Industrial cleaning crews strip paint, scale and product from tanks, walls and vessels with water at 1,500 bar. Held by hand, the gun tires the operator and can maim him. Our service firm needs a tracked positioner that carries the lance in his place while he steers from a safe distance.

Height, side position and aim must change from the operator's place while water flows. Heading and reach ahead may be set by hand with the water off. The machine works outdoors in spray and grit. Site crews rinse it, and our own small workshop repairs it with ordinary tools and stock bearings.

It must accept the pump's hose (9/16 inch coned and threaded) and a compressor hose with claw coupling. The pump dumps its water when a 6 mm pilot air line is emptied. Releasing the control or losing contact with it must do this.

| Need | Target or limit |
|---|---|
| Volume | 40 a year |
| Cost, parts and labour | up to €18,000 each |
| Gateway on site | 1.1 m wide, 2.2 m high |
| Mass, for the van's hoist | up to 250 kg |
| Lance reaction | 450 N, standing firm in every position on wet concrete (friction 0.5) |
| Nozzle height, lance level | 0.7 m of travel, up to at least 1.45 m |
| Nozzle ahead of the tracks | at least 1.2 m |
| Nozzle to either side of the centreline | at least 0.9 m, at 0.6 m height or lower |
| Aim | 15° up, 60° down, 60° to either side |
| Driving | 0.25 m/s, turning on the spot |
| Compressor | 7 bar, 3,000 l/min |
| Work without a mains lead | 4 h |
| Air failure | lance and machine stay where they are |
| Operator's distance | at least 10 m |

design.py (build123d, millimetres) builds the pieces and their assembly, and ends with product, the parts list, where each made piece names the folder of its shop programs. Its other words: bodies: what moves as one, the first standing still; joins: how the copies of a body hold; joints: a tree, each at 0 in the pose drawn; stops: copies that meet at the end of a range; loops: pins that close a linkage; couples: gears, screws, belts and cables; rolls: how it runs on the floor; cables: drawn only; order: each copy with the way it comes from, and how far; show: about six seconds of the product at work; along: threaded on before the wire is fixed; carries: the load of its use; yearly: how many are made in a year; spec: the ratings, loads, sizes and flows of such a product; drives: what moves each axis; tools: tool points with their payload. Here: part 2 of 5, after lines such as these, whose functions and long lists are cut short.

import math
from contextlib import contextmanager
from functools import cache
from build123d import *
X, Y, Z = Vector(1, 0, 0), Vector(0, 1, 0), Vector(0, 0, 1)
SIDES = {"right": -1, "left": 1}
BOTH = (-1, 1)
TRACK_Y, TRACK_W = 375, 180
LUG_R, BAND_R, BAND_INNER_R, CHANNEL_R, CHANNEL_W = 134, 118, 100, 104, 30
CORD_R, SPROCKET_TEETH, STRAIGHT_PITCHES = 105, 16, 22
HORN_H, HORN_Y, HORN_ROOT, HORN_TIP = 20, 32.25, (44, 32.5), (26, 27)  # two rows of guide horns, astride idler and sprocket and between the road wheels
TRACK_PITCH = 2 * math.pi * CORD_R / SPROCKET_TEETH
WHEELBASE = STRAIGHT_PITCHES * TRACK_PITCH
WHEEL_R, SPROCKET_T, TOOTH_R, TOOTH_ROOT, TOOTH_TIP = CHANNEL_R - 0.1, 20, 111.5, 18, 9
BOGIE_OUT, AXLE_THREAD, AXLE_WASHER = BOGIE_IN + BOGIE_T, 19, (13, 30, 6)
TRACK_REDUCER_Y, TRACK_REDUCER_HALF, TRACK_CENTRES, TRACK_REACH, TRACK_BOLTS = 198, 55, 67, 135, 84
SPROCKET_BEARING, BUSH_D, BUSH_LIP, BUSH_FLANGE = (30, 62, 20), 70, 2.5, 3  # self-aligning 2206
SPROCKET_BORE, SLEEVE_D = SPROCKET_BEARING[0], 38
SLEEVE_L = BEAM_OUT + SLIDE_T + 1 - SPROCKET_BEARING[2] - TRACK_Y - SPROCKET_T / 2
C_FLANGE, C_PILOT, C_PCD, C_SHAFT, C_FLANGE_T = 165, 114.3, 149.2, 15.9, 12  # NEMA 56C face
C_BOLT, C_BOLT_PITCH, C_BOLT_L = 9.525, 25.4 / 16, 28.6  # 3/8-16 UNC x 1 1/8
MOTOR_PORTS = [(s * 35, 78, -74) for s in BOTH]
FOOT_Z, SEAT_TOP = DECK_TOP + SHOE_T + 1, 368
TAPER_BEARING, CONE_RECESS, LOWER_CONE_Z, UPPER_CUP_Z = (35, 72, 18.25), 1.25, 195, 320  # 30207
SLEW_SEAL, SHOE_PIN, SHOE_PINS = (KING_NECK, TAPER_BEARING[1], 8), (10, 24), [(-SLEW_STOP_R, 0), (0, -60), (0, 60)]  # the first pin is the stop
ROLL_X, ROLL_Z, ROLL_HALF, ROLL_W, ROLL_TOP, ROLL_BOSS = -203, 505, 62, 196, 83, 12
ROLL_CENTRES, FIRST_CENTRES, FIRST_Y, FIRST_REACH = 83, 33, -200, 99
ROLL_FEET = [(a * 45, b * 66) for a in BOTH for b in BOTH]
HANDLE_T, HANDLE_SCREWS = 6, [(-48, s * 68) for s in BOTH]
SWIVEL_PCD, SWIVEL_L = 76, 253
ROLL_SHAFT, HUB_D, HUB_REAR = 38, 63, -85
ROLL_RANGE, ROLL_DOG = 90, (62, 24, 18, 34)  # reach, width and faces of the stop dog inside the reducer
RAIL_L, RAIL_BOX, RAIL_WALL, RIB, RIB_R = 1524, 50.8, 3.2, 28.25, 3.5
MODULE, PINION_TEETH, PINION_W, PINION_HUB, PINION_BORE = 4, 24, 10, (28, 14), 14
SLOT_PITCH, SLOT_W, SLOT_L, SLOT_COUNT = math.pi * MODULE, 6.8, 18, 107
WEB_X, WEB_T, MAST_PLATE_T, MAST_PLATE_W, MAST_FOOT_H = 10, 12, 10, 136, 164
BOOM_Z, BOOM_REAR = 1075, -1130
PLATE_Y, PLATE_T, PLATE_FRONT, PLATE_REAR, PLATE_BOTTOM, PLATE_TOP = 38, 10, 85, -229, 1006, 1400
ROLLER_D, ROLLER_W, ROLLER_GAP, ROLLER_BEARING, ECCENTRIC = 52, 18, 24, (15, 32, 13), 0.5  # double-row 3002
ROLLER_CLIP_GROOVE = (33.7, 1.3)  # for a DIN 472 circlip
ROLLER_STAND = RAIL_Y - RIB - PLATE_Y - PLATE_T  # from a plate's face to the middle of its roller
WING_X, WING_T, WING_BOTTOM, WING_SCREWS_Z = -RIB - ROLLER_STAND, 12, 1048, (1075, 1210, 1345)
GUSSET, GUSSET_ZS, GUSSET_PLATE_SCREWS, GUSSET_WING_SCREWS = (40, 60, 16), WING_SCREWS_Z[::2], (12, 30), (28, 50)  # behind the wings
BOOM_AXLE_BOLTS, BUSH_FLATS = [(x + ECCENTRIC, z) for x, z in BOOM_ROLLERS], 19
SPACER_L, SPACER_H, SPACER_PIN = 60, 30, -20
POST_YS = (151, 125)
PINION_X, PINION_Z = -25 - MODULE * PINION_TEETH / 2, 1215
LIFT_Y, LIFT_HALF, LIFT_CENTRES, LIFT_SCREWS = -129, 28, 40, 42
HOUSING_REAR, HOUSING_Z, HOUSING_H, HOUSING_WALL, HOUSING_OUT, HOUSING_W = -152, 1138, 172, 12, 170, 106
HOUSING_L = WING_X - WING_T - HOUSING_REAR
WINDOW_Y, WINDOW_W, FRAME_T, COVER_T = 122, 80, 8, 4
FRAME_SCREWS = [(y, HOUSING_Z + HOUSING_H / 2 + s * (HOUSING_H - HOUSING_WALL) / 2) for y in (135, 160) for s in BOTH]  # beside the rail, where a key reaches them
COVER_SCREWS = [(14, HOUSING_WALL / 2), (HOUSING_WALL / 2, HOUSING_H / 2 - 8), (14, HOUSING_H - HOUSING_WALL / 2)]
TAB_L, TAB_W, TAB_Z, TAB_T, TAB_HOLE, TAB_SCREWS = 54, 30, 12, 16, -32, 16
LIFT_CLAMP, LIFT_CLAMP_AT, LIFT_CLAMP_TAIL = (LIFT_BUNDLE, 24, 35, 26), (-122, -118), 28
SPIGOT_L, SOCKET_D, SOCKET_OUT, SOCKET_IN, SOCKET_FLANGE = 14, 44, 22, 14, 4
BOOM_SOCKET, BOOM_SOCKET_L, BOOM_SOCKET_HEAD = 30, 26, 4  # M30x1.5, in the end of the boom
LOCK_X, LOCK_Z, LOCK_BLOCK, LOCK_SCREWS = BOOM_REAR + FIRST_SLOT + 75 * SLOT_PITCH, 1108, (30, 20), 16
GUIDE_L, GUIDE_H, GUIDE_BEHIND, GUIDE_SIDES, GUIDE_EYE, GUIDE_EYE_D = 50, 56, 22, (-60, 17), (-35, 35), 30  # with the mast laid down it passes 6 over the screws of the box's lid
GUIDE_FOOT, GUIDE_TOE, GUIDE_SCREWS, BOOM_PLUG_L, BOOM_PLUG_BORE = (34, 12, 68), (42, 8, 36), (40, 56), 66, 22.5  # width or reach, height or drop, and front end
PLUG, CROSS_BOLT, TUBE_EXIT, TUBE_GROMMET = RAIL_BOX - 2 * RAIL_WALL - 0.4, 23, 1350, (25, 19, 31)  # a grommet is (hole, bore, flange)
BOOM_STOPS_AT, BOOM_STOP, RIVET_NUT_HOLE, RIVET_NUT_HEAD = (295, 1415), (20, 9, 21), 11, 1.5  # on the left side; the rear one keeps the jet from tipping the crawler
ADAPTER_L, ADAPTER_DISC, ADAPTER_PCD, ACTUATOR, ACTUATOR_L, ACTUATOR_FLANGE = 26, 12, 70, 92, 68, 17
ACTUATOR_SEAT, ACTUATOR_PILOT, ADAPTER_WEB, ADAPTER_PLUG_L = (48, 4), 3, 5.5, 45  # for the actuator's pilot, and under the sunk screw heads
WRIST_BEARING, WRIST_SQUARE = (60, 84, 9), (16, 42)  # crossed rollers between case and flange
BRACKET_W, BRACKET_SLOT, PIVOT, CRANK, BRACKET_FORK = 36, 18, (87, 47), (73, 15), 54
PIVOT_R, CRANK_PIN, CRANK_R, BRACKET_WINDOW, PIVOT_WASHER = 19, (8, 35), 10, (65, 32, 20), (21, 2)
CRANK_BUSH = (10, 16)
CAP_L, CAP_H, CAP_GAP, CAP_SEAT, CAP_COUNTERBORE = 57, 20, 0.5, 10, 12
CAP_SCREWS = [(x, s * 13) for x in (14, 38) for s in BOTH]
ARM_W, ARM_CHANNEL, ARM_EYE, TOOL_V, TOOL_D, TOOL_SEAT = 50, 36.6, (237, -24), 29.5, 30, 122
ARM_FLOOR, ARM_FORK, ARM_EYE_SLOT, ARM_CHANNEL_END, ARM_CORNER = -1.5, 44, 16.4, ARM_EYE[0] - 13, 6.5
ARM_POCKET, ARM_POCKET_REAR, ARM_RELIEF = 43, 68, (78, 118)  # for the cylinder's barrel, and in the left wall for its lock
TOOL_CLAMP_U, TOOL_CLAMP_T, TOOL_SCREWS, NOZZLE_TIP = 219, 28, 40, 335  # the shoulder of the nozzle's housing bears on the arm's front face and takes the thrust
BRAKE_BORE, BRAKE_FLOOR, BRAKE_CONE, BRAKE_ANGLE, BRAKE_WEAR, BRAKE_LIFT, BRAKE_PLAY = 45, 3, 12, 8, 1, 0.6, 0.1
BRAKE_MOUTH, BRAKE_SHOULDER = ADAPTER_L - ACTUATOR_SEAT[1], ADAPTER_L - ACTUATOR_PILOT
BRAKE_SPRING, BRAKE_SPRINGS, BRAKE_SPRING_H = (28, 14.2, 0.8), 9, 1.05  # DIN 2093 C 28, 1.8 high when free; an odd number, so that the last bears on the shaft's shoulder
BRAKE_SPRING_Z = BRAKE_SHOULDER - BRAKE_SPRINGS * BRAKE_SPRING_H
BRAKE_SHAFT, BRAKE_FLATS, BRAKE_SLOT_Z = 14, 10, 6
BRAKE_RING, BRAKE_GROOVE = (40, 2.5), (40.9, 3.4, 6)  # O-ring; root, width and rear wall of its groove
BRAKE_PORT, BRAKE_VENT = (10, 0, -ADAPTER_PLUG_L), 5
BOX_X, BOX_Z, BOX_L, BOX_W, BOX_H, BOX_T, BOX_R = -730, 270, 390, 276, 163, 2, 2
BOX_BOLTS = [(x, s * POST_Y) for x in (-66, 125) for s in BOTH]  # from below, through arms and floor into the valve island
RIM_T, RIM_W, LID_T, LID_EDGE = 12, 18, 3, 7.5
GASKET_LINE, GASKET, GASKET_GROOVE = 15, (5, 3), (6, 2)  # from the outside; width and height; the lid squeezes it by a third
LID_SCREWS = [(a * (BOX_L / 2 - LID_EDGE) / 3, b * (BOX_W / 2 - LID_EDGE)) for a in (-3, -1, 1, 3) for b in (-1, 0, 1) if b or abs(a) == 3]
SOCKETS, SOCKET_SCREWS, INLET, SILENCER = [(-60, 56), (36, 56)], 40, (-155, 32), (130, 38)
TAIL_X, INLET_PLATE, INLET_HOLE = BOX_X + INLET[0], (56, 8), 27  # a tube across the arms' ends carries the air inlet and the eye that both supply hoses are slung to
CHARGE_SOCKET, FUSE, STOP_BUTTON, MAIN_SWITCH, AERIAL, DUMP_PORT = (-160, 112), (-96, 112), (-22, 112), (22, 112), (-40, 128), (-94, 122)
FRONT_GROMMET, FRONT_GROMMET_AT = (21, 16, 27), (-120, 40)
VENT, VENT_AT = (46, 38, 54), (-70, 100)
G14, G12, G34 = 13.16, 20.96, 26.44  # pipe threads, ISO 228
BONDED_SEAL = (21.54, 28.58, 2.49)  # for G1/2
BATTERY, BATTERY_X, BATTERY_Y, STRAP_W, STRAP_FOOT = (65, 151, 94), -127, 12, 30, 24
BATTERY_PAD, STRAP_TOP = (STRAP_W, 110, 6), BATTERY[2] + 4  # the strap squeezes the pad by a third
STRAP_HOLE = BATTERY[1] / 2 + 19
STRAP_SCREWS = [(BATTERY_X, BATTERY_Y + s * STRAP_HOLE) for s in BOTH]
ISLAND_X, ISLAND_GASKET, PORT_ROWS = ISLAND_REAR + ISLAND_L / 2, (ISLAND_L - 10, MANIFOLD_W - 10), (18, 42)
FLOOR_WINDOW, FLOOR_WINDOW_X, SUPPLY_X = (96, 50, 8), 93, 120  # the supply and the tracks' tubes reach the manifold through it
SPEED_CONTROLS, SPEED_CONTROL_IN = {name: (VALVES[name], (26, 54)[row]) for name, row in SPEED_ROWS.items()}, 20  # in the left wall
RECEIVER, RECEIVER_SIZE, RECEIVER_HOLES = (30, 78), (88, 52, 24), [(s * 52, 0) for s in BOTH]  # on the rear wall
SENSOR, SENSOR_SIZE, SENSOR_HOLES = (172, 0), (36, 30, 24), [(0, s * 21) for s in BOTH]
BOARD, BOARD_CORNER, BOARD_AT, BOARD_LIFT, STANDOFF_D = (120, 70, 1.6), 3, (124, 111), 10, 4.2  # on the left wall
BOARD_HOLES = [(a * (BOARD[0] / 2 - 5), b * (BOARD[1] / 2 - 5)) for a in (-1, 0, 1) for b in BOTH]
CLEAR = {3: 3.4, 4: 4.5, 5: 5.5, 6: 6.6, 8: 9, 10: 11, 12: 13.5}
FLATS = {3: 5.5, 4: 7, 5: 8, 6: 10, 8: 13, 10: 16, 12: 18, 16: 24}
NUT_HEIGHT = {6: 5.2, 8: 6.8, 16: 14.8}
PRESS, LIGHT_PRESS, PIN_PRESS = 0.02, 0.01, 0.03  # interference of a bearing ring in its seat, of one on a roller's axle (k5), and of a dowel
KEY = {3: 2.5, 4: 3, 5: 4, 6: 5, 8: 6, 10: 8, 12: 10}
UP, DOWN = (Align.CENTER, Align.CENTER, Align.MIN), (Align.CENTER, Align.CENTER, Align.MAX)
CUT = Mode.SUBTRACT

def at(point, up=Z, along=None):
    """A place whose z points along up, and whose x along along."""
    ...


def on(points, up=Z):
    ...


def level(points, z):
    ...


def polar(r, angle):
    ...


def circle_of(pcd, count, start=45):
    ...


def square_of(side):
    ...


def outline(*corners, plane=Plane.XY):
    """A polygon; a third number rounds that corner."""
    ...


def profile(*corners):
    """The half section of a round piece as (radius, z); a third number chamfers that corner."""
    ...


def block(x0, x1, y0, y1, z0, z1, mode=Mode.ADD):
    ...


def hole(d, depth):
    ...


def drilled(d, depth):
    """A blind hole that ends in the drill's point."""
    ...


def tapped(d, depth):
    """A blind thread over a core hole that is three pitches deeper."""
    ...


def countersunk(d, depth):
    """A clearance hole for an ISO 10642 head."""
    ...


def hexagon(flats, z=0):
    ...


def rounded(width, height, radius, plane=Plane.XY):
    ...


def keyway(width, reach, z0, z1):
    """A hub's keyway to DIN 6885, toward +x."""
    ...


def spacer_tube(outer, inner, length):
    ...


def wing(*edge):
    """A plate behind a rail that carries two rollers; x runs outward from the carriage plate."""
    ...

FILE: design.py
@cache
def make_wing_gusset():
    """x runs back along the carriage plate, y outward along the wing."""
    along, out, t = GUSSET
    with BuildPart() as gusset:
        extrude(outline((0, 0), (along, 0), (along, 20, 6), (22, out, 6), (0, out)), t / 2, both=True)
        with on([(x, 0, 0) for x in GUSSET_PLATE_SCREWS], -Y):
            tapped(6, 13)
        with on([(0, y, 0) for y in GUSSET_WING_SCREWS], -X):
            tapped(6, 13)
    return gusset.part


@cache
def make_drive_wing():
    blank = wing((158, WING_BOTTOM, 10), (180, 1098, 10), (180, 1346, 10), (166, 1366, 10), (166, PLATE_TOP, 6))
    with BuildPart() as plate:
        add(blank)
        extrude(rounded(WINDOW_W, HOUSING_H - 2 * HOUSING_WALL, 4).moved(Pos(WINDOW_Y, HOUSING_Z + HOUSING_H / 2)), WING_T, mode=CUT)
        with on(level(FRAME_SCREWS, WING_T)):
            hole(CLEAR[5], WING_T)
        with on([(y, PLATE_TOP, WING_T / 2) for y in POST_YS], Y):
            tapped(6, 12)
    return plate.part


@cache
def make_guide_wing():
    return wing((164, WING_BOTTOM, 14), (164, 1096, 14), (110, 1140, 20), (110, 1310, 20), (164, 1354, 14), (164, PLATE_TOP, 14))


@cache
def make_carriage_spacer():
    with BuildPart() as spacer:
        Box(SPACER_L, SPACER_H, 2 * PLATE_Y)
        for s in BOTH:
            with on([(0, 0, s * PLATE_Y)], s * Z):
                tapped(10, 19)
            with on([(SPACER_PIN, 0, s * PLATE_Y)], s * Z):
                tapped(6, 13)
    return spacer.part


@cache
def make_lock_block():
    length, height = LOCK_BLOCK
    with BuildPart() as lock:
        Box(length, 2 * PLATE_Y, height, align=UP)
        with Locations((0, 0, height)):
            hole(12, height)
        for s in BOTH:
            with on([(a * LOCK_SCREWS / 2, s * PLATE_Y, height / 2) for a in BOTH], s * Y):
                tapped(5, 13)
    return lock.part


ROLLER_GROOVE_R = RIB_R + 0.1
ROLLER_GROOVE_AT = ROLLER_GAP - RIB_R + ROLLER_GROOVE_R + 0.02  # the rollers are set to press on the ribs


@cache
def make_v_roller():
    """Its 90 degree groove is rounded to the rib."""
    r, half, rim, seat = (ROLLER_BEARING[1] - PRESS) / 2, ROLLER_W / 2, ROLLER_D / 2, ROLLER_BEARING[2] / 2
    root = ROLLER_GROOVE_AT - ROLLER_GROOVE_R * math.sqrt(2)
    with BuildPart() as roller:
        revolve(profile((r, -half, 0.5), (rim, -half, 0.5), (rim, half, 0.5), (r - 3, half), (r - 3, seat), (r, seat)), Axis.Z)
        revolve(outline((root, 0, ROLLER_GROOVE_R), (rim + 1, rim + 1 - root), (rim + 1, root - rim - 1), plane=Plane.XZ), Axis.Z, mode=CUT)
        with Locations((0, 0, -seat)):
            hole(*ROLLER_CLIP_GROOVE)
    return roller.part


@cache
def make_eccentric_bush():
    """Turned by its hexagon, it takes the play out of a roller."""
    stand = ROLLER_STAND - ROLLER_BEARING[2] / 2
    end, r = stand + ROLLER_BEARING[2] - 0.2, (ROLLER_BEARING[0] + LIGHT_PRESS) / 2
    with BuildPart() as bush:
        extrude(hexagon(BUSH_FLATS), stand)
        revolve(profile((0, stand), (r, stand), (r, end, 0.4), (0, end)), Axis.Z)
        with Locations((ECCENTRIC, 0, end)):
            hole(10.1, end)
    return bush.part


@cache
def make_boom_axle():
    """Its threads are off centre: turned with a tommy bar, it takes the play out of the boom."""
    r, half = (ROLLER_BEARING[0] + LIGHT_PRESS) / 2, RIB - ROLLER_BEARING[2] / 2
    end = [(9.5, half, 0.3), (r, half), (r, PLATE_Y - 0.1, 0.5), (0, PLATE_Y - 0.1)]
    with BuildPart() as axle:
        revolve(profile(*end, *[(c[0], -c[1], *c[2:]) for c in reversed(end)]), Axis.Z)
        with Locations(*[at((ECCENTRIC, 0, s * (PLATE_Y - 0.1)), s * Z) for s in BOTH]):
            tapped(10, 18)
        with on([(9.5, 0, 0)], X):
            hole(6, 19)
    return axle.part


@cache
def make_roller_collar():
    return spacer_tube(19, ROLLER_BEARING[0] + 0.1, PLATE_Y - RIB - ROLLER_BEARING[2] / 2)


@cache
def make_wing_post():
    with BuildPart() as post:
        revolve(profile((0, -10), (3, -10, 0.7), (3, -2), (2.2, -2), (2.2, 0), (6, 0), (6, 18, 0.5), (3, 18), (3, 20), (4, 20), (4, 26, 0.8), (0, 26)), Axis.Z)
    return post.part


@cache
def make_lift_housing():
    """A channel that is open to the wing; x runs forward from its back, y up, z toward its outer side."""
    wall, top = HOUSING_WALL, HOUSING_H
    motor = (PINION_Z + LIFT_CENTRES - HOUSING_Z, HOUSING_W - HOUSING_OUT - LIFT_Y)
    with BuildPart() as housing:
        extrude(outline((0, 0), (HOUSING_L, 0), (HOUSING_L, wall), (wall, wall), (wall, top - wall), (HOUSING_L, top - wall), (HOUSING_L, top), (0, top)), HOUSING_W)
        with on([(0, TAB_Z + TAB_T / 2, HOUSING_W - (TAB_W + s * TAB_SCREWS) / 2) for s in BOTH], -X):
            hole(CLEAR[5], wall)
        with on([(0, *motor)], -X):
            hole(22, wall)
        with on([(0, motor[0] + a, motor[1] + b) for a, b in square_of(LIFT_SCREWS)], -X):
            hole(CLEAR[5], wall)
        with on([(HOUSING_L, z - HOUSING_Z, y - HOUSING_OUT + HOUSING_W) for y, z in FRAME_SCREWS], X):
            tapped(5, 17)
        with on([(LIFT_CLAMP_AT[0] + s * LIFT_CLAMP[3] / 2 - HOUSING_REAR, top, HOUSING_W - HOUSING_OUT - LIFT_CLAMP_AT[1]) for s in BOTH], Y):
            hole(5, wall)
        for z, way in ((0, -Z), (HOUSING_W, Z)):
            with on(level(COVER_SCREWS, z), way):
                tapped(4, 10)
    return housing.part


@cache
def make_roller_tab():
    """It stands back from the housing along -x."""
    with BuildPart() as tab:
        Box(TAB_L, TAB_W, TAB_T, align=(Align.MAX, Align.CENTER, Align.MIN))
        with Locations((TAB_HOLE, 0, TAB_T)):
            hole(10, TAB_T)
        with on([(0, s * TAB_SCREWS / 2, TAB_T / 2) for s in BOTH], X):
            tapped(5, 15)
    return tab.part


@cache
def make_lift_cover():
    with BuildPart() as cover:
        extrude(outline((0, 0, 1), (HOUSING_L, 0), (HOUSING_L, HOUSING_H), (0, HOUSING_H, 1)), COVER_T)
        with on(level(COVER_SCREWS, COVER_T)):
            hole(CLEAR[4], COVER_T)
    return cover.part


@cache
def make_window_frame():
    middle = Pos(WINDOW_Y, HOUSING_Z + HOUSING_H / 2)
    with BuildPart() as frame:
        extrude(rounded(WINDOW_W + 16, HOUSING_H + 4, 3).moved(middle), FRAME_T)
        extrude(rounded(WINDOW_W, HOUSING_H - 2 * HOUSING_WALL - 4, 4).moved(middle), FRAME_T, mode=CUT)
        with on(level(FRAME_SCREWS, FRAME_T)):
            countersunk(5, FRAME_T)
    return frame.part


PINION_BACKLASH, PINION_ROOT_R = 0.1, 1.8


@cache
def make_lift_pinion():
    pitch = MODULE * PINION_TEETH / 2
    base, root, tip = pitch * math.cos(math.radians(20)), pitch - 1.25 * MODULE, pitch + MODULE
    involute = lambda r: math.tan(math.acos(base / r)) - math.acos(base / r)
    half = lambda r: math.degrees((SLOT_PITCH / 2 - PINION_BACKLASH) / 2 / pitch + involute(pitch) - involute(max(r, base)))
    radii = [base + (tip - base) * (k / 6) ** 1.5 for k in range(7)]
    with BuildPart() as pinion:
        with BuildSketch() as teeth:
            with BuildLine():
                for k in range(PINION_TEETH):
                    angle, step = 360 * k / PINION_TEETH, 360 / PINION_TEETH
                    for s in BOTH:
                        Line(polar(root, angle + s * half(root)), polar(base, angle + s * half(base)))
                        Spline(*[polar(r, angle + s * half(r)) for r in radii])
                    ThreePointArc(*[polar(tip, angle + s * half(tip)) for s in (-1, 0, 1)])
                    ThreePointArc(polar(root, angle + half(root)), polar(root, angle + step / 2), polar(root, angle + step - half(root)))
            make_face()
            fillet(teeth.vertices().filter_by(lambda v: math.hypot(v.X, v.Y) < root + 0.1), PINION_ROOT_R)
        extrude(amount=PINION_W)
        length = PINION_W + PINION_HUB[1]
        revolve(profile((0, PINION_W), (PINION_HUB[0] / 2, PINION_W), (PINION_HUB[0] / 2, length, 0.5), (0, length)), Axis.Z)
        with Locations((0, 0, length)):
            hole(PINION_BORE + 0.02, length)
        keyway(5, PINION_BORE / 2 + 2.3, 0, length)
    return pinion.part


# ---------------------------------------------------------------- boom and wrist

@cache
def make_boom_plug():
    with BuildPart() as plug:
        extrude(rounded(PLUG, PLUG, 4), BOOM_PLUG_L)
        with on([(0, 0, 0)], -Z):
            hole(BOOM_SOCKET, BOOM_SOCKET_L + 2.5)
            hole(BOOM_SOCKET - 1.5, BOOM_SOCKET_L + 7)
            hole(BOOM_PLUG_BORE, BOOM_PLUG_L)
        with on([(-PLUG / 2, 0, z) for z in GUIDE_SCREWS], -X):
            hole(6, PLUG / 2)
    return plug.part


@cache
def make_boom_stop():
    return spacer_tube(*BOOM_STOP)


def guide_groove():
    """The room for the boom's rib in the guide's underside."""
    outer, inner, front = -RIB - RIB_R - 0.5, -GUIDE_FOOT[0] / 2, GUIDE_FOOT[2] + 10
    return outline((outer, -6, 4.5), (inner, -6, 4.5), (inner, front), (outer, front), plane=Plane.XZ)


@cache
def make_hose_guide():
    """Its foot lies between the boom's ribs, its toe hooks over the right one and its eye stands behind the boom; y = 0 is the rail's top face, z = 0 its rear end."""
    (right, left), (width, height, front), (reach, drop, toe) = GUIDE_SIDES, GUIDE_FOOT, GUIDE_TOE
    rib, rear = RIB + RIB_R + 0.5, -GUIDE_BEHIND - GUIDE_L
    with BuildPart() as guide:
        extrude(outline((right, 0), (left, 0), (left, GUIDE_H - 28, 8), (left - 28, GUIDE_H, 12), (right, GUIDE_H, 12), plane=Plane.XY.offset(rear)), GUIDE_L)
        extrude(outline((right, rear), (width / 2, rear), (width / 2, front, 4), (-width / 2, front, 4), (-width / 2, toe, 8.5), (-reach, toe, 4), (-reach, -GUIDE_BEHIND, 8.5), (right, -GUIDE_BEHIND), plane=Plane.XZ), -height)
        extrude(outline((-reach, 0), (-rib, 0), (-rib, toe), (-reach, toe, 4), plane=Plane.XZ), drop)
        extrude(guide_groove(), -(rib - RAIL_BOX / 2), mode=CUT)
        with Locations((*GUIDE_EYE, rear + GUIDE_L)):
            hole(GUIDE_EYE_D, GUIDE_L)
        with on([(0, height, z) for z in GUIDE_SCREWS], Y):
            countersunk(6, height)
    return guide.part


def brake_radius(z):
    return BRAKE_BORE / 2 + (z - BRAKE_CONE) * math.tan(math.radians(BRAKE_ANGLE))


def adapter_seat(plane=Plane.XY):
    """The seat of the actuator's pilot, with the groove that vents the brake's spring room downward."""
    with BuildSketch(plane) as seat:
        Circle(ACTUATOR_SEAT[0] / 2)
        Rectangle(ACTUATOR / 2 + BRAKE_VENT, BRAKE_VENT, rotation=45, align=(Align.MIN, Align.CENTER))
    return seat.sketch


@cache
def make_wrist_adapter():
    """It is also the cylinder and the outer cone of the wrist's brake."""
    with BuildPart() as adapter:
        extrude(rounded(PLUG, PLUG, 4), -ADAPTER_PLUG_L)
        extrude(rounded(52, 52, 4), ADAPTER_L - ADAPTER_DISC)
        with Locations((0, 0, ADAPTER_L)):
            Cylinder(43, ADAPTER_DISC, align=DOWN)
            with Locations(*circle_of(ADAPTER_PCD, 4, 0)):
                hole(CLEAR[6], ADAPTER_DISC)
        with on(level(circle_of(ADAPTER_PCD, 4, 0), ADAPTER_L - ADAPTER_DISC), -Z):
            hole(11, ADAPTER_DISC - ADAPTER_WEB)
        with on([(0, PLUG / 2, -CROSS_BOLT)], Y):
            hole(8.2, PLUG)
        extrude(adapter_seat(Plane.XY.offset(BRAKE_MOUTH)), ACTUATOR_SEAT[1], mode=CUT)
        revolve(profile((0, BRAKE_FLOOR), (BRAKE_BORE / 2, BRAKE_FLOOR), (BRAKE_BORE / 2, BRAKE_CONE), (brake_radius(BRAKE_MOUTH), BRAKE_MOUTH), (0, BRAKE_MOUTH)), Axis.Z, mode=CUT)
        with Locations((*BRAKE_PORT[:2], BRAKE_FLOOR)):
            drilled(6, BRAKE_FLOOR + ADAPTER_PLUG_L - 9)
        with on([BRAKE_PORT], -Z):
            hole(5, 10)
    return adapter.part


def brake_slot(plane=Plane.XY):
    return rounded(BRAKE_SHAFT + 5, BRAKE_FLATS + 0.05, 3.2, plane)


@cache
def make_brake_cone():
    """Piston and cone in one; it slides on the flats of the actuator's rear shaft."""
    (root, width, wall), r = BRAKE_GROOVE, (BRAKE_BORE - BRAKE_PLAY) / 2
    rear, start, front = BRAKE_FLOOR + BRAKE_WEAR, BRAKE_CONE - BRAKE_PLAY / 2 / math.tan(math.radians(BRAKE_ANGLE)), BRAKE_MOUTH - 0.5
    with BuildPart() as cone:
        revolve(profile((0, rear), (r, rear, 0.5), (r, wall), (root / 2, wall), (root / 2, wall + width), (r, wall + width), (r, start), (brake_radius(front), front), (0, front)), Axis.Z)
        with Locations((0, 0, front)):
            hole(BRAKE_SPRING[0] + 1, front - BRAKE_SPRING_Z)
        extrude(brake_slot(Plane.XY.offset(BRAKE_SLOT_Z)), front, mode=CUT)
    return cone.part


@cache
def make_wrist_bracket():
    """x forward from the actuator's flange, y up."""
    (px, py), chin, lean = PIVOT, CRANK[1] - CRANK_R, 17
    dx, dy = polar(PIVOT_R, -lean)
    with BuildPart() as bracket:
        with BuildSketch():
            add(outline((0, 0), (62, 0), (68, chin, 8), (px + dx - (py + dy - chin) * math.tan(math.radians(lean)), chin, CRANK_R), (px + dx, py + dy), (px, py + PIVOT_R),
                        (68, py + PIVOT_R, 20), (0, 32)))
            with Locations(PIVOT):
                Circle(PIVOT_R)
        extrude(amount=BRACKET_W / 2, both=True)
        block(BRACKET_FORK, px + 20, -1, py + 20, -BRACKET_SLOT / 2, BRACKET_SLOT / 2, CUT)
        for x, y, d in ((*PIVOT, 12), (*CRANK, CRANK_PIN[0] - PIN_PRESS), BRACKET_WINDOW):
            with Locations((x, y, BRACKET_W / 2)):
                hole(d, BRACKET_W)
        square_seat()
        with on([(x, 0, z) for x, z in CAP_SCREWS], -Y):
            tapped(5, 13)
    return bracket.part


def square_seat_outline(plane=Plane.XY):
    side, length = WRIST_SQUARE
    return rounded(2 * (length + 5), side + 0.05, 4.5, plane)


def square_seat():
    """The pocket for the actuator's square, open to the rear; half lies in the bracket and half in its cap."""
    extrude(square_seat_outline(Plane.XZ), WRIST_SQUARE[0] / 2, both=True, mode=CUT)


@cache
def make_bracket_cap():
    """It clamps the bracket on the square; the counterbores break out of its sides."""
    with BuildPart() as cap:
        extrude(outline((0, -CAP_GAP), (0, -CAP_H), (CAP_L - 8, -CAP_H, 6), (CAP_L, -CAP_H + 9, 6), (CAP_L, -CAP_GAP)), BRACKET_W / 2, both=True)
        square_seat()
        with on([(x, -CAP_SEAT, z) for x, z in CAP_SCREWS], -Y):
            hole(CLEAR[5], CAP_SEAT)
            Cylinder(CAP_COUNTERBORE / 2, CAP_H, align=UP, mode=CUT)
    return cap.part


@cache
def make_lance_arm():
    """x along the lance from the pivot, y up; the cylinder lies in its channel."""
    eu, ev = ARM_EYE
    front = TOOL_CLAMP_U + TOOL_CLAMP_T / 2
    with BuildPart() as arm:
        with BuildSketch():
            add(outline((0, PIVOT_R), (10, PIVOT_R, 20), (42, 8, 20), (180, 8, 12), (202, TOOL_V - 0.5, 4), (front, TOOL_V - 0.5), (front, ev + 22, 7), (eu + 14, ev + 6, 10), (eu + 14, ev - 14, 13),
                        (108, ev - 11, 6), (98, -20, 12), (0, -PIVOT_R)))
            Circle(PIVOT_R)
        extrude(amount=ARM_W / 2, both=True)
        extrude(rounded(2 * ARM_FORK, ARM_CHANNEL, ARM_CORNER, Plane.XZ), 20, both=True, mode=CUT)
        extrude(rounded(2 * ARM_CHANNEL_END, ARM_CHANNEL, ARM_CORNER, Plane.XZ.offset(-ARM_FLOOR)), 40, mode=CUT)
        extrude(rounded(ARM_CHANNEL_END - ARM_POCKET_REAR, ARM_POCKET, ARM_CORNER, Plane.XZ.offset(-ARM_FLOOR)).moved(Pos((ARM_CHANNEL_END + ARM_POCKET_REAR) / 2, 0, 0)), 40, mode=CUT)
        block(*ARM_RELIEF, -40, ARM_FLOOR, -ARM_W / 2, 0, CUT)
        block(eu - 20, eu + 20, -40, ARM_FLOOR, -ARM_EYE_SLOT / 2, ARM_EYE_SLOT / 2, CUT)
        block(170, front + 1, TOOL_V - TOOL_D / 2, TOOL_V, -TOOL_D / 2 - 0.1, TOOL_D / 2 + 0.1, CUT)
        with on([(0, 0, ARM_W / 2), (eu, ev, ARM_W / 2)]):
            hole(10, ARM_W)
            hole(*PIVOT_WASHER)
        with on([(TOOL_CLAMP_U, TOOL_V - 0.5, s * TOOL_SCREWS / 2) for s in BOTH], Y):
            tapped(5, 13)
    return arm.part


@cache
def make_tool_clamp():
    with BuildPart() as cap:
        extrude(outline((-ARM_W / 2, 0), (ARM_W / 2, 0), (ARM_W / 2, 27, 22), (-ARM_W / 2, 27, 22)), TOOL_CLAMP_T / 2, both=True)
        Cylinder(TOOL_D / 2, TOOL_CLAMP_T, mode=CUT)
        with on([(s * TOOL_SCREWS / 2, 10, 0) for s in BOTH], Y):
            hole(CLEAR[5], 10)
            Cylinder(10.5 / 2, 20, align=UP, mode=CUT)
    return cap.part


# ---------------------------------------------------------------- control box

# Holes in the walls, as (along the wall, above the floor's underside, diameter)
BOX_WALL_HOLES = {
    "right": [*[(x, z, SOCKET_D + 0.4) for x, z in SOCKETS], *[(x + a, z + b, CLEAR[4]) for x, z in SOCKETS for a, b in square_of(SOCKET_SCREWS)], (*INLET, INLET_HOLE), (*SILENCER, 16.4)],
    "left": [(*CHARGE_SOCKET, 16.4), (*FUSE, 16.4), *[(*p, 22.4) for p in (STOP_BUTTON, MAIN_SWITCH, *SPEED_CONTROLS.values())], *[(BOARD_AT[0] + x, BOARD_AT[1] + z, STANDOFF_D) for x, z in BOARD_HOLES]],
    "front": [(*FRONT_GROMMET_AT, FRONT_GROMMET[0])],
    "rear": [(*AERIAL, 16.4), (*DUMP_PORT, 16.4), *[(RECEIVER[0] + y, RECEIVER[1] + z, CLEAR[5]) for y, z in RECEIVER_HOLES]],
}
SENSOR_SCREWS = [(SENSOR[0] + x, SENSOR[1] + y) for x, y in SENSOR_HOLES]
BOX_FLOOR_HOLES = [*[(*p, CLEAR[8]) for p in BOX_BOLTS], (*VENT_AT, VENT[0]), *[(*p, CLEAR[5]) for p in STRAP_SCREWS + SENSOR_SCREWS]]
BOX_BEND = BOX_R + BOX_T


@cache
def make_control_box():
    """Floor and long walls, folded from one sheet; front and back are welded in all round."""
    # The screws in its floor and back are bedded in sealant, which isn't drawn
    half, inner = BOX_W / 2, BOX_W / 2 - BOX_T
    with BuildPart() as tub:
        extrude(outline((-half, BOX_H), (-half, 0, BOX_BEND), (half, 0, BOX_BEND), (half, BOX_H), (inner, BOX_H), (inner, BOX_T, BOX_R), (-inner, BOX_T, BOX_R), (-inner, BOX_H), plane=Plane.YZ),
                BOX_L / 2, both=True)
        for wall, s in SIDES.items():
            for x, z, d in BOX_WALL_HOLES[wall]:
                with on([(x, s * half, z)], s * Y):
                    hole(d, BOX_T)
        for x, y, d in BOX_FLOOR_HOLES:
            with Locations((x, y, BOX_T)):
                hole(d, BOX_T)
        extrude(rounded(*FLOOR_WINDOW, Plane((FLOOR_WINDOW_X, 0, 0))), BOX_T, mode=CUT)
    return tub.part

def box_end(wall):
    """x runs across the box, y up."""
    inner = BOX_W / 2 - BOX_T
    with BuildPart() as plate:
        extrude(outline((-inner, BOX_T, BOX_R), (inner, BOX_T, BOX_R), (inner, BOX_H), (-inner, BOX_H)), BOX_T)
        for x, y, d in BOX_WALL_HOLES[wall]:
            with Locations((x, y, BOX_T)):
                hole(d, BOX_T)
    return plate.part


@cache
def make_box_front():
    return box_end("front")


@cache
def make_box_back():
    return box_end("rear")


def gasket_band(width, z=0, line=(BOX_L - 2 * GASKET_LINE, BOX_W - 2 * GASKET_LINE)):
    """A band of that width along a gasket's line."""
    with BuildSketch(Plane.XY.offset(z)) as band:
        for edge, mode in ((width, Mode.ADD), (-width, CUT)):
            RectangleRounded(line[0] + edge, line[1] + edge, 10 + edge / 2, mode=mode)
    return band.sketch


@cache
def make_box_rim():
    """The lid seats on it; its threads are blind and lie outside the gasket."""
    with BuildPart() as rim:
        with BuildSketch():
            RectangleRounded(BOX_L - 2 * BOX_T - 0.2, BOX_W - 2 * BOX_T - 0.2, 2)
            RectangleRounded(BOX_L - 2 * (BOX_T + RIM_W), BOX_W - 2 * (BOX_T + RIM_W), 5, mode=CUT)
        extrude(amount=RIM_T)
        extrude(gasket_band(GASKET_GROOVE[0], RIM_T), -GASKET_GROOVE[1], mode=CUT)
        with on(level(LID_SCREWS, RIM_T)):
            tapped(5, 6.5)
    return rim.part


@cache
def make_lid_gasket():
    with BuildPart() as gasket:
        extrude(gasket_band(GASKET[0]), GASKET[1])
    return gasket.part


@cache
def make_island_gasket():
    """It keeps the water under the floor's window out of the box."""
    with BuildPart() as gasket:
        extrude(gasket_band(GASKET[0], line=ISLAND_GASKET), GASKET[1])
    return gasket.part


@cache
def make_box_lid():
    with BuildPart() as lid:
        extrude(rounded(BOX_L, BOX_W, 2), LID_T)
        with on(level(LID_SCREWS, LID_T)):
            hole(CLEAR[5], LID_T)
    return lid.part


@cache
def make_battery_pad():
    with BuildPart() as pad:
        extrude(rounded(*BATTERY_PAD[:2], 3), BATTERY_PAD[2])
    return pad.part


STRAP_HALF, STRAP_LIP_HALF, STRAP_LIP = BATTERY[1] / 2 + 0.8, BATTERY[0] / 2 + 0.8, 20


@cache
def make_battery_strap():
    """A hat over the battery, with a lip down each of its long sides."""
    t, r, top, lip = BOX_T, BOX_R, STRAP_TOP, STRAP_LIP_HALF
    inner, outer, end = STRAP_HALF, STRAP_HALF + t, STRAP_HALF + t + STRAP_FOOT
    with BuildPart() as strap:
        extrude(outline((-end, 0), (-inner, 0, r + t), (-inner, top, r), (inner, top, r), (inner, 0, r + t), (end, 0), (end, t), (outer, t, r), (outer, top + t, r + t),
                        (-outer, top + t, r + t), (-outer, t, r), (-end, t), plane=Plane.YZ), STRAP_W / 2, both=True)
        extrude(outline((-lip - t, top - STRAP_LIP), (-lip, top - STRAP_LIP), (-lip, top, r), (lip, top, r), (lip, top - STRAP_LIP), (lip + t, top - STRAP_LIP), (lip + t, top + t, r + t),
                        (-lip - t, top + t, r + t), plane=Plane.XZ), STRAP_W / 2, both=True)
        with on([(0, s * STRAP_HOLE, t) for s in BOTH]):
            hole(CLEAR[5], t)
    return strap.part


@cache
def make_valve_board():
    with BuildPart() as board:
        extrude(rounded(BOARD[0], BOARD[1], BOARD_CORNER), BOARD[2])
        with on(level(BOARD_HOLES, BOARD[2])):
            hole(3.2, BOARD[2])
    return board.part


# ---------------------------------------------------------------- bought: fasteners and bearings

def shank(d, length):
    return profile((0, 0), (d / 2, 0), (d / 2, -length, min(0.1 * d, 0.6)), (0, -length))


def chamfered_hexagon(flats, height):
    corner = flats / math.sqrt(3)
    with BuildPart(mode=Mode.PRIVATE) as head:
        extrude(hexagon(flats), height)
        revolve(outline((0, 0), (corner + 0.1, 0), (corner + 0.1, height - 0.06 * flats), (flats / 2 - 0.1, height), (0, height), plane=Plane.XZ), Axis.Z, mode=Mode.INTERSECT)
    return head.part


@cache
def make_cap_screw(d, length):
    r = {3: 5.5, 4: 7, 5: 8.5, 6: 10, 8: 13, 10: 16, 12: 18}[d] / 2
    with BuildPart() as screw:
        revolve(shank(d, length), Axis.Z)
        revolve(profile((0, 0), (r, 0), (r, d, 0.08 * d), (0, d)), Axis.Z)
        extrude(hexagon(KEY[d], d), -0.55 * d, mode=CUT)
    return screw.part


@cache
def make_hex_bolt(d, length):
    head = chamfered_hexagon(FLATS[d], {6: 4, 8: 5.3, 10: 6.4, 12: 7.5, 16: 10}[d])
    with BuildPart() as bolt:
        revolve(shank(d, length), Axis.Z)
        add(head)
    return bolt.part


@cache
def make_motor_bolt():
    head = chamfered_hexagon(14.3, 6)
    with BuildPart() as bolt:
        revolve(shank(C_BOLT, C_BOLT_L), Axis.Z)
        add(head)
    return bolt.part


@cache
def make_stud(d, length):
    with BuildPart() as rod:
        revolve(shank(d, length), Axis.Z)
    return rod.part


PIVOT_PIN_L = ARM_W + 0.2


@cache
def make_pivot_pin():
    """Shoulder screw ISO 7379; z = 0 is under its head."""
    end = -PIVOT_PIN_L
    with BuildPart() as pin:
        revolve(profile((0, 7), (8, 7, 0.6), (8, 0), (4.98, 0), (4.98, end, 0.3), (3.1, end), (3.1, end - 2.8), (4, end - 2.8), (4, end - 13, 0.8), (0, end - 13)), Axis.Z)
        extrude(hexagon(5, 7), -4.2, mode=CUT)
    return pin.part


@cache
def make_countersunk_screw(d, length):
    with BuildPart() as screw:
        revolve(shank(d, length), Axis.Z)
        Cone(d / 2, 1.12 * d, 0.62 * d, align=DOWN)
        extrude(hexagon(KEY[d] - 1), -0.4 * d, mode=CUT)
    return screw.part


@cache
def make_button_screw(d, length):
    r, height = {3: (2.85, 1.65), 4: (3.8, 2.2), 5: (4.75, 2.75), 6: (5.25, 3.3), 8: (7, 4.4)}[d]
    with BuildPart() as screw:
        revolve(shank(d, length), Axis.Z)
        with BuildSketch(Plane.XZ):
            with BuildLine():
                Polyline((0.4 * r, height), (0, height), (0, 0), (r, 0), (r, 0.15 * height))
                ThreePointArc((r, 0.15 * height), (0.75 * r, 0.7 * height), (0.4 * r, height))
            make_face()
        revolve(axis=Axis.Z)
        extrude(hexagon(0.6 * d, height), -0.6 * height, mode=CUT)
    return screw.part


def nut(d, flats, height):
    head = chamfered_hexagon(flats, height)
    with BuildPart() as piece:
        add(head)
        Cylinder(d / 2, height, align=UP, mode=CUT)
    return piece.part


@cache
def make_nut(d):
    return nut(d, FLATS[d], NUT_HEIGHT[d])


@cache
def make_panel_nut(d):
    return nut(d, {16: 22, 22: 27, G34: 32}[d], 5)


@cache
def make_lock_nut(d):
    body, r = nut(d, FLATS[d], 0.9 * d), 0.47 * FLATS[d]
    with BuildPart() as piece:
        add(body)
        revolve(profile((d / 2, 0.9 * d), (r, 0.9 * d), (r, 1.2 * d, 0.1 * d), (d / 2, 1.2 * d)), Axis.Z)
    return piece.part


@cache
def make_dome_nut(d):
    body, r = chamfered_hexagon(FLATS[d], 0.8 * d), 0.475 * FLATS[d]
    with BuildPart() as piece:
        with BuildSketch(Plane.XZ):
            add(outline((0, 0), (r, 0), (r, 2 * d, r - 0.3), (0, 2 * d)))
        revolve(axis=Axis.Z)
        add(body)
        Cylinder(d / 2, 1.2 * d, align=UP, mode=CUT)
    return piece.part


def ring(inner, outer, height):
    with BuildPart() as piece:
        Cylinder(outer / 2, height, align=UP)
        Cylinder(inner / 2, height, align=UP, mode=CUT)
    return piece.part


@cache
def make_washer():
    return ring(10.5, 20, 2)


@cache
def make_axle_washer():
    return ring(*AXLE_WASHER)


@cache
def make_pinion_washer():
    return ring(5.3, 20, 1.5)


@cache
def make_bonded_seal():
    return ring(*BONDED_SEAL)


@cache
def make_brake_spring():
    outer, inner, t = BRAKE_SPRING
    with BuildPart() as spring:
        revolve(profile((inner / 2, BRAKE_SPRING_H - t), (outer / 2, 0), (outer / 2, t), (inner / 2, BRAKE_SPRING_H)), Axis.Z)
    return spring.part


@cache
def make_brake_ring():
    with BuildPart() as o_ring:
        Torus(sum(BRAKE_RING) / 2, BRAKE_RING[1] / 2)
    return o_ring.part


@cache
def make_pivot_bush():
    return ring(10.02, 12, (BRACKET_W - BRACKET_SLOT) / 2)


@cache
def make_crank_bush():
    return ring(CRANK_PIN[0] + 0.04, *CRANK_BUSH)


@cache
def make_dowel(d, length):
    with BuildPart() as pin:
        revolve(profile((0, 0), (d / 2, 0, 0.6), (d / 2, length, 0.6), (0, length)), Axis.Z)
    return pin.part


@cache
def make_key(width, height, length):
    """DIN 6885 form B; it lies along z, its underside at x = 0."""
    with BuildPart() as key:
        Box(height, width, length, align=(Align.MIN, Align.CENTER, Align.MIN))
    return key.part


@cache
def make_standoff():
    return ring(3, STANDOFF_D, BOARD_LIFT)


def race(bore, outer):
    return bore + 0.32 * (outer - bore)


@cache
def make_bearing_inner(bore, outer, width):
    r = race(bore, outer) / 2
    with BuildPart() as piece:
        revolve(profile((bore / 2, 0, 0.3), (r, 0), (r, width), (bore / 2, width, 0.3)), Axis.Z)
    return piece.part


@cache
def make_bearing_outer(bore, outer, width):
    """The outer ring with the balls and both seals."""
    r, rim, lip = race(bore, outer) / 2 + 0.03, outer / 2, outer / 2 - 0.1 * (outer - bore)
    with BuildPart() as piece:
        revolve(profile((r, 0.3), (lip, 0.3), (lip, 0), (rim, 0, 0.3), (rim, width, 0.3), (lip, width), (lip, width - 0.3), (r, width - 0.3)), Axis.Z)
    return piece.part


@cache
def make_circlip(groove, t, width, lug, gap):
    """DIN 472, sprung into its groove."""
    r = groove / 2
    with BuildPart() as clip:
        with BuildSketch():
            Circle(r)
            with Locations((0, -0.2 * width)):
                Circle(r - 0.8 * width, mode=CUT)
            with Locations((0, -r)):
                Rectangle(gap + 10, 2 * lug)
            Circle(r, mode=Mode.INTERSECT)
            Rectangle(gap, 2 * r, align=(Align.CENTER, Align.MAX), mode=CUT)
            with Locations(*[(s * (gap / 2 + 2.4), -r + lug - 2) for s in BOTH]):
                Circle(1.1, mode=CUT)
        extrude(amount=t)
    return clip.part


@cache
def make_taper_cup():
    with BuildPart() as cup:
        revolve(profile((29, 0), (TAPER_BEARING[1] / 2, 0, 1), (TAPER_BEARING[1] / 2, 15), (32.7, 15)), Axis.Z)
    return cup.part


@cache
def make_taper_cone():
    """The inner ring with its rollers."""
    bore, _, width = TAPER_BEARING
    with BuildPart() as cone:
        revolve(profile((bore / 2, CONE_RECESS), (22, CONE_RECESS), (22, 3), (29.7, 3), (32.66, 15), (26.5, 16), (26.5, width), (bore / 2, width, 1)), Axis.Z)
    return cone.part


@cache
def make_slew_seal():
    """DIN 3760 AS; z = 0 is its outer face."""
    r, rim, width = SLEW_SEAL[0] / 2, SLEW_SEAL[1] / 2, SLEW_SEAL[2]
    with BuildPart() as seal:
        revolve(profile((r + 1.8, 0), (rim, 0, 0.8), (rim, width, 0.8), (rim - 3, width), (rim - 3, 2.2), (r + 3, 2.2), (r + 3, 7.6), (r + 1.8, 7.6), (r, 5.8), (r + 1.6, 2), (r, 0.8), (r, 0.3)), Axis.Z)
    return seal.part


@cache
def make_rivet_nut():
    # The collar that setting folds up behind the wall is left out
    r = RIVET_NUT_HOLE / 2
    with BuildPart() as piece:
        revolve(profile((4, -19), (r, -19, 0.4), (r, 0), (8, 0), (8, RIVET_NUT_HEAD), (4.5, RIVET_NUT_HEAD), (4.5, -11), (4, -11)), Axis.Z)
    return piece.part


@cache
def make_eye_bolt():
    with BuildPart() as eye:
        revolve(shank(10, 17), Axis.Z)
        revolve(profile((0, 0), (12.5, 0), (12.5, 4), (8, 8), (0, 8)), Axis.Z)
        with Locations(at((0, 0, 23), Y)):
            Torus(17.5, 5)
    return eye.part


@cache
def make_index_pin():
    """Ball lock pin, 20 grip; its balls are drawn released."""
    with BuildPart() as pin:
        revolve(profile((0, -29), (4.98, -29, 1.5), (4.98, 0), (7, 0), (7, 4), (5, 6), (5, 20), (0, 20)), Axis.Z)
    return pin.part


PIN_RING_R, PIN_RING_AT = 11, at((0, 15, 15), Y)


@cache
def make_index_pin_handle():
    with BuildPart() as handle:
        extrude(rounded(13, 44, 6, Plane.XY.offset(20)), 13)
        fillet(handle.faces().sort_by(Axis.Z)[-1].edges(), 3)
        with Locations(PIN_RING_AT):
            Torus(PIN_RING_R, 1.05, mode=CUT)
    return handle.part


@cache
def make_index_pin_ring():
    with BuildPart() as piece:
        with Locations(PIN_RING_AT):
            Torus(PIN_RING_R, 1)
    return piece.part


@cache
def make_index_pin_button():
    with BuildPart() as button:
        revolve(profile((0, 33), (5, 33), (5, 42, 1.5), (0, 42)), Axis.Z)
    return button.part


LOCK_THREAD, LOCK_TRAVEL = LOCK_Z + LOCK_BLOCK[1] - BOOM_Z - RAIL_BOX / 2 - 1, 6


@cache
def make_boom_lock_body():
    with BuildPart() as body:
        revolve(shank(12, LOCK_THREAD), Axis.Z)
        extrude(hexagon(14), 7)
        Cylinder(3.03, 80, mode=CUT)
    return body.part


@cache
def make_boom_lock_pin():
    with BuildPart() as plunger:
        revolve(profile((0, -LOCK_THREAD - LOCK_TRAVEL), (3, -LOCK_THREAD - LOCK_TRAVEL, 0.5), (3, 7), (7.5, 7), (7.5, 16), (12.5, 21), (12.5, 30, 3), (0, 30)), Axis.Z)
    return plunger.part


# ---------------------------------------------------------------- bought: tracks, motors and reducers

def track_station(k):
    """The place of the k-th drive pocket: on the line of the wheel centres, with y pointing out of the track."""
    half = STRAIGHT_PITCHES + SPROCKET_TEETH // 2
    turn, k = divmod(k, half)
    along, angle = min(k, STRAIGHT_PITCHES) * TRACK_PITCH, max(k - STRAIGHT_PITCHES, 0) * 360 / SPROCKET_TEETH
    return Pos(WHEELBASE - along if turn else along, 0, 0) * Rot(0, 0, -angle - 180 * turn)


@cache
def make_rubber_track():
    edge, count = TRACK_W / 2, 2 * STRAIGHT_PITCHES + SPROCKET_TEETH
    with BuildPart() as tread:
        for s in BOTH:
            foot = [(-24, edge), (24, edge), (42, 50), (42, 3), (-3, 3), (-3, 46)]
            top = [(-13, edge), (13, edge), (33, 47), (33, 8), (7, 8), (7, 47)]
            loft([outline(*[(s * x, s * z) for x, z in points], plane=Plane.XZ.offset(-r)) for points, r in ((foot, BAND_R - 9), (top, LUG_R))], ruled=True)
    with BuildPart() as horns:
        for s in BOTH:
            loft([rounded(*size, 4, Plane.XZ.offset(-r).shift_origin((0, r, s * HORN_Y))) for size, r in ((HORN_ROOT, BAND_INNER_R + 1), (HORN_TIP, BAND_INNER_R - HORN_H))], ruled=True)
    with BuildPart() as pocket:
        extrude(outline((-TOOTH_ROOT / 2 - 1.9, WHEEL_R - 3), (TOOTH_ROOT / 2 + 1.9, WHEEL_R - 3), (TOOTH_TIP / 2 - 0.6, TOOTH_R + 1.5), (-TOOTH_TIP / 2 + 0.6, TOOTH_R + 1.5)), SPROCKET_T / 2 + 1, both=True)
    with BuildPart() as track:
        for outer, inner, half, mode in ((BAND_R, BAND_INNER_R, edge, Mode.ADD), (CHANNEL_R, BAND_INNER_R - 1, CHANNEL_W / 2, CUT)):
            with BuildSketch():
                with Locations((WHEELBASE / 2, 0)):
                    SlotCenterToCenter(WHEELBASE, 2 * outer)
                    SlotCenterToCenter(WHEELBASE, 2 * inner, mode=CUT)
            extrude(amount=half, both=True, mode=mode)
        with Locations(*[track_station(k) for k in range(0, count, 2)]):
            add(tread.part)
            add(horns.part)
        with Locations(*[track_station(k) for k in range(count)]):
            add(pocket.part, mode=CUT)
    return track.part


@cache
def make_air_motor():
    """z = 0 is the mounting face; the ports point along y."""
    with BuildPart() as motor:
        revolve(profile((0, 3), (C_PILOT / 2 - 0.05, 3, 0.5), (C_PILOT / 2 - 0.05, 0), (C_FLANGE / 2, 0), (C_FLANGE / 2, -22, 3), (58, -32), (58, -46, 2), (49, -46), (49, -104), (58, -104, 2),
                        (58, -120, 4), (24, -122), (24, -132, 2), (0, -132)), Axis.Z)
        with on(MOTOR_PORTS, Y):
            Cylinder(15, 70, align=DOWN)
        with Locations((0, -2.5, -48)):
            hole(76, 54)  # eccentric vane chamber
        with Locations((0, 0, 3)):
            hole(C_SHAFT + 0.1, 128)
        with on(MOTOR_PORTS, Y):
            hole(G14, 10)
            hole(10, 68)
        with on(circle_of(C_PCD, 4)):
            hole(C_BOLT, 20)
        with on(level(circle_of(96, 6, 30), -120), -Z):
            Cylinder(5, 5, align=UP)
    return motor.part


@cache
def make_air_motor_rotor():
    with BuildPart() as rotor:
        revolve(profile((0, 47), (C_SHAFT / 2, 47, 0.8), (C_SHAFT / 2, -48.05), (31, -48.05), (31, -101.95), (C_SHAFT / 2, -101.95), (C_SHAFT / 2, -124), (0, -124)), Axis.Z)
        with Locations((0, 0, -75)):
            with PolarLocations(0, 2, angular_range=180):
                Box(70.4, 4, 53.9)  # vanes
        block(0, C_SHAFT / 2 + 2, -2.38, 2.38, 10, 44)  # key
    return rotor.part


def worm_shaft(reach, half, r, shaft=C_SHAFT, start=4, depth=48, play=0):
    """A worm, reach from the motor's face, with a keyed quill for the motor's shaft; with play, the room for it."""
    quill, journal, end = shaft / 2 + 6 + play, shaft / 2 + 2 + play, reach + half + 12 + play
    turns = [(reach - half + 4 + k * (2 * half - 8) / 12, r - 3.5 * (k % 2)) for k in range(13)]
    thread = [(r + 3, reach - half - play), (r + 3, reach + half + play)] if play else [(r, reach - half), *[(radius, z) for z, radius in turns], (r, reach + half)]
    with BuildPart(mode=Mode.PRIVATE) as worm:
        first = 0 if play else start
        revolve(profile((0, first), (quill, first), (quill, depth + 4 + play), (journal, depth + 4 + play), (journal, thread[0][1]), *thread, (journal, thread[-1][1]), (journal, end), (0, end)), Axis.Z)
        if not play:
            Cylinder(shaft / 2 + 0.01, depth, align=UP, mode=CUT)
            keyway(0.3 * shaft + 0.02, shaft / 2 + 2.2, 0, depth)
    return worm.part


def motor_flange():
    """A reducer's NEMA 56C input flange; z = 0 is the motor's face."""
    with BuildPart(mode=Mode.PRIVATE) as flange:
        revolve(profile((C_PILOT / 2, 0), (C_FLANGE / 2, 0), (C_FLANGE / 2, C_FLANGE_T, 1.5), (58, C_FLANGE_T), (50, C_FLANGE_T + 4), (0, C_FLANGE_T + 4), (0, 3.5), (C_PILOT / 2, 3.5)), Axis.Z)
        with on(level(circle_of(C_PCD, 4), C_FLANGE_T)):
            hole(10.3, C_FLANGE_T)
        with on(level(circle_of(C_PCD, 2, 0), C_FLANGE_T)):
            hole(7, C_FLANGE_T)  # for jacking the motor off
    return flange.part


TRACK_WORM = (TRACK_REACH, 35, 18)
FIRST_WORM = (FIRST_REACH, 22, 12)
LIFT_WORM = (PINION_X - HOUSING_REAR, 20, 11, 9, HOUSING_WALL + 1, 32)


@cache
def make_track_reducer():
    """z is the output axis; the worm lies above it, and the motor toward +x."""
    entry = at((TRACK_REACH, TRACK_CENTRES, 0), -X, Y)
    flange, room = motor_flange().moved(entry), worm_shaft(*TRACK_WORM, play=0.05).moved(entry)
    with BuildPart() as case:
        extrude(rounded(156, 180, 10).moved(Pos(0, 18)), TRACK_REDUCER_HALF - 7, both=True)
        extrude(rounded(118, 118, 18), TRACK_REDUCER_HALF, both=True)
        with Locations(entry * Pos(0, 0, C_FLANGE_T)):
            Cone(50, 36, 50, align=UP)
        add(flange)
        Cylinder(53, 60.1, mode=CUT)
        Cylinder(17.55, 2 * TRACK_REDUCER_HALF, mode=CUT)
        add(room, mode=CUT)
        for s in BOTH:
            with on(level(square_of(TRACK_BOLTS), s * TRACK_REDUCER_HALF), s * Z):
                hole(10, 22)
    return case.part


@cache
def make_track_worm():
    return worm_shaft(*TRACK_WORM)


TRACK_SHOULDER = TRACK_Y - SPROCKET_T / 2 - TRACK_REDUCER_Y
TRACK_JOURNAL = TRACK_SHOULDER + SPROCKET_T + SLEEVE_L
TRACK_SHAFT_END = TRACK_JOURNAL + SPROCKET_BEARING[2] - 0.5


def worm_wheel(journal, hub, half, r, rim):
    """Half section of a worm wheel on its shaft, from the back to the front."""
    return [(journal, -half), (hub, -half), (hub, -rim), (r, -rim, 1), (r, rim, 1), (hub, rim), (hub, half), (journal, half)]


@cache
def make_track_output():
    r = SPROCKET_BORE / 2
    with BuildPart() as shaft:
        revolve(profile((0, 1 - TRACK_REDUCER_HALF), (17.5, 1 - TRACK_REDUCER_HALF), *worm_wheel(17.5, 28, 30, TRACK_CENTRES - TRACK_WORM[2] - 0.5, 14), (17.5, TRACK_SHOULDER), (r, TRACK_SHOULDER),
                        (r, TRACK_SHAFT_END, 1), (0, TRACK_SHAFT_END)), Axis.Z)
        block(r - 4, r, -4, 4, TRACK_SHOULDER, TRACK_SHOULDER + SPROCKET_T, CUT)
        with Locations((0, 0, TRACK_SHAFT_END)):
            hole(10, 24)
    return shaft.part


FIRST_Z = -ROLL_CENTRES - FIRST_CENTRES
SWIVEL_HOLES = [(-ROLL_HALF - ROLL_BOSS, y, z) for y, z in circle_of(SWIVEL_PCD, 4)]


@cache
def make_roll_reducer():
    """Two worm stages: the small case with the motor's flange hangs on the right of the large one."""
    entry, bottom, side = at((-FIRST_REACH, FIRST_Y, FIRST_Z), X, Y), SEAT_TOP - ROLL_Z, -ROLL_W / 2
    flange, room = motor_flange().moved(entry), worm_shaft(*FIRST_WORM, play=0.05).moved(entry)
    with BuildPart() as case:
        extrude(rounded(2 * ROLL_HALF, ROLL_W, 12, Plane.XY.offset(bottom)), ROLL_TOP - bottom)
        for y in (side, -side):  # parting line of the case
            block(-14.5, -13.5, y - 0.6, y + 0.6, bottom, ROLL_TOP, CUT)
        extrude(rounded(136, 126, 34, Plane.YZ), ROLL_HALF + ROLL_BOSS, both=True)  # bearing covers
        worm_line = Plane((0, 0, -ROLL_CENTRES), x_dir=X, z_dir=-Y)
        extrude(rounded(92, 96, 12, worm_line), ROLL_W / 2 + 8, both=True)
        with on([(x, s * (ROLL_W / 2 + 8), z - ROLL_CENTRES) for x, z in square_of(70) for s in BOTH], Y):
            Cylinder(5, 6)
        with on([(0, side, -ROLL_CENTRES)], -Y):
            Cylinder(29, -FIRST_Y - ROLL_W / 2, align=UP)
        small = Plane((4, FIRST_Y, FIRST_Z - 34))
        for z0, z1, seam in ((0, 111, 0), (111, 112, 1), (112, 120, 0)):  # small case and its lid
            extrude(rounded(92 - seam, 76 - seam, 6, small.offset(z0)), z1 - z0)
        with Locations(small.offset(120)):
            with GridLocations(78, 60, 2, 2):
                Cylinder(4, 2, align=UP)
        extrude(rounded(66, 74, 8, worm_line.offset(-FIRST_Y).shift_origin((0, FIRST_Y, -ROLL_CENTRES + 6))), 48)
        extrude(rounded(66, 88, 16, Plane((50, FIRST_Y, FIRST_Z + 4), x_dir=Y, z_dir=X)), 7)
        with on([(57, FIRST_Y + a * 18, FIRST_Z + 4 + b * 33) for a in BOTH for b in BOTH], X):
            Cylinder(6, 4, align=UP)
        loft([rounded(w, h, r, Plane((x, FIRST_Y, FIRST_Z + 2), x_dir=Y, z_dir=X)) for x, w, h, r in ((-84, 84, 100, 24), (-72, 72, 90, 16), (-40, 68, 86, 12))], ruled=True)
        add(flange)
        extrude(rounded(160, 182, 30, Plane((0, 0, -19), x_dir=Y, z_dir=X)), 36.05, both=True, mode=CUT)  # oil rooms
        extrude(rounded(56, 56, 12, worm_line.offset(-FIRST_Y)), 20.05, both=True, mode=CUT)
        _, width, back, _ = ROLL_DOG
        for s in BOTH:  # ledges that the dog of the output meets
            block(back, ROLL_HALF - 10, s * 36, s * (ROLL_W / 2 - 10), -width / 2 - 30, -width / 2)
        with on([(0, 0, 0)], X):
            Cylinder(22.55, 2 * (ROLL_HALF + ROLL_BOSS), mode=CUT)
        with on([(0, 94, -ROLL_CENTRES)], Y):
            hole(24.1, 328)
        add(room, mode=CUT)
        with on(level(ROLL_FEET, bottom), -Z):
            hole(12, 22)
        with on([(s * x, y, ROLL_TOP) for x, y in HANDLE_SCREWS for s in BOTH]):
            hole(8, 18)
        with Locations((34, -62, ROLL_TOP)):
            Cylinder(5, 2, align=UP)  # oil plug
        with on(SWIVEL_HOLES, -X):
            hole(6, 14)
    return case.part


@cache
def make_roll_first_worm():
    return worm_shaft(*FIRST_WORM)


@cache
def make_roll_second_worm():
    """With the small stage's wheel; z = 0 is the middle of the worm."""
    wheel = [(r, z - FIRST_Y, *c) for r, z, *c in worm_wheel(12, 16, 20, FIRST_CENTRES - FIRST_WORM[2] - 0.5, 8)]
    thread = [(18 - 4 * (k % 2), 5 * k - 35) for k in range(15)]
    with BuildPart() as shaft:
        revolve(profile((0, -92), (12, -92), (12, -38), *thread, (12, 38), *wheel, (12, 232), (0, 232)), Axis.Z)
    return shaft.part


ROLL_SHOULDER, ROLL_SHAFT_END = HUB_REAR - ROLL_X, WEB_X - ROLL_X - 0.5
ROLL_KEY, ROLL_KEY_AT = (10, 8, 90), ROLL_SHOULDER + 2


@cache
def make_roll_output():
    r, (reach, width, back, front) = ROLL_SHAFT / 2, ROLL_DOG
    with BuildPart() as shaft:
        revolve(profile((0, -72), (22.5, -72), *worm_wheel(22.5, 34, 36, ROLL_CENTRES - 18.5, 16), (22.5, ROLL_SHOULDER), (r, ROLL_SHOULDER), (r, ROLL_SHAFT_END, 1), (0, ROLL_SHAFT_END)), Axis.Z)
        block(0, reach, -width / 2, width / 2, back, front)
        block(r - 5, r, -5, 5, ROLL_KEY_AT, ROLL_KEY_AT + ROLL_KEY[2], CUT)
        with Locations((0, 0, ROLL_SHAFT_END)):
            hole(10, 24)
    return shaft.part


LIFT_FLANGE_X = HOUSING_REAR + HOUSING_WALL - PINION_X
LIFT_HOLES = [(LIFT_FLANGE_X, LIFT_CENTRES + a, b) for a, b in square_of(LIFT_SCREWS)]


@cache
def make_lift_reducer():
    """z is the output axis; the worm lies above it, and the motor toward -x."""
    room = worm_shaft(*LIFT_WORM, play=0.05).moved(at((HOUSING_REAR - PINION_X, LIFT_CENTRES, 0), X, Y))
    with BuildPart() as case:
        extrude(rounded(76, 108, 5).moved(Pos(0, 16)), LIFT_HALF, both=True)
        extrude(rounded(56, 56, 6, Plane((LIFT_FLANGE_X, LIFT_CENTRES, 0), x_dir=Y, z_dir=X)), 10)
        with on([(LIFT_FLANGE_X, LIFT_CENTRES, 0)], X):
            Cylinder(17, 40, align=UP)
        for y in (-24, 54):  # mounting slots
            for s in BOTH:
                block(30, 38, y - 3, y + 3, s * (LIFT_HALF - 8), s * LIFT_HALF, CUT)
        block(36, 38, -9, 17, -15, 15, CUT)  # recess of the rating plate, and ribs under it
        for z in (-10, 0, 10):
            block(36, 38, -32, -14, z - 3.5, z + 3.5, CUT)
        Cylinder(32, 36.1, mode=CUT)
        Cylinder(9.05, 2 * LIFT_HALF, mode=CUT)
        add(room, mode=CUT)
        with on([(38, LIFT_CENTRES, 0)], X):
            hole(32, 3)
        with on(LIFT_HOLES, -X):
            hole(5, 10)
    return case.part


@cache
def make_lift_reducer_cap():
    with BuildPart() as cap:
        Cylinder(16, 3.5, align=UP)
    return cap.part
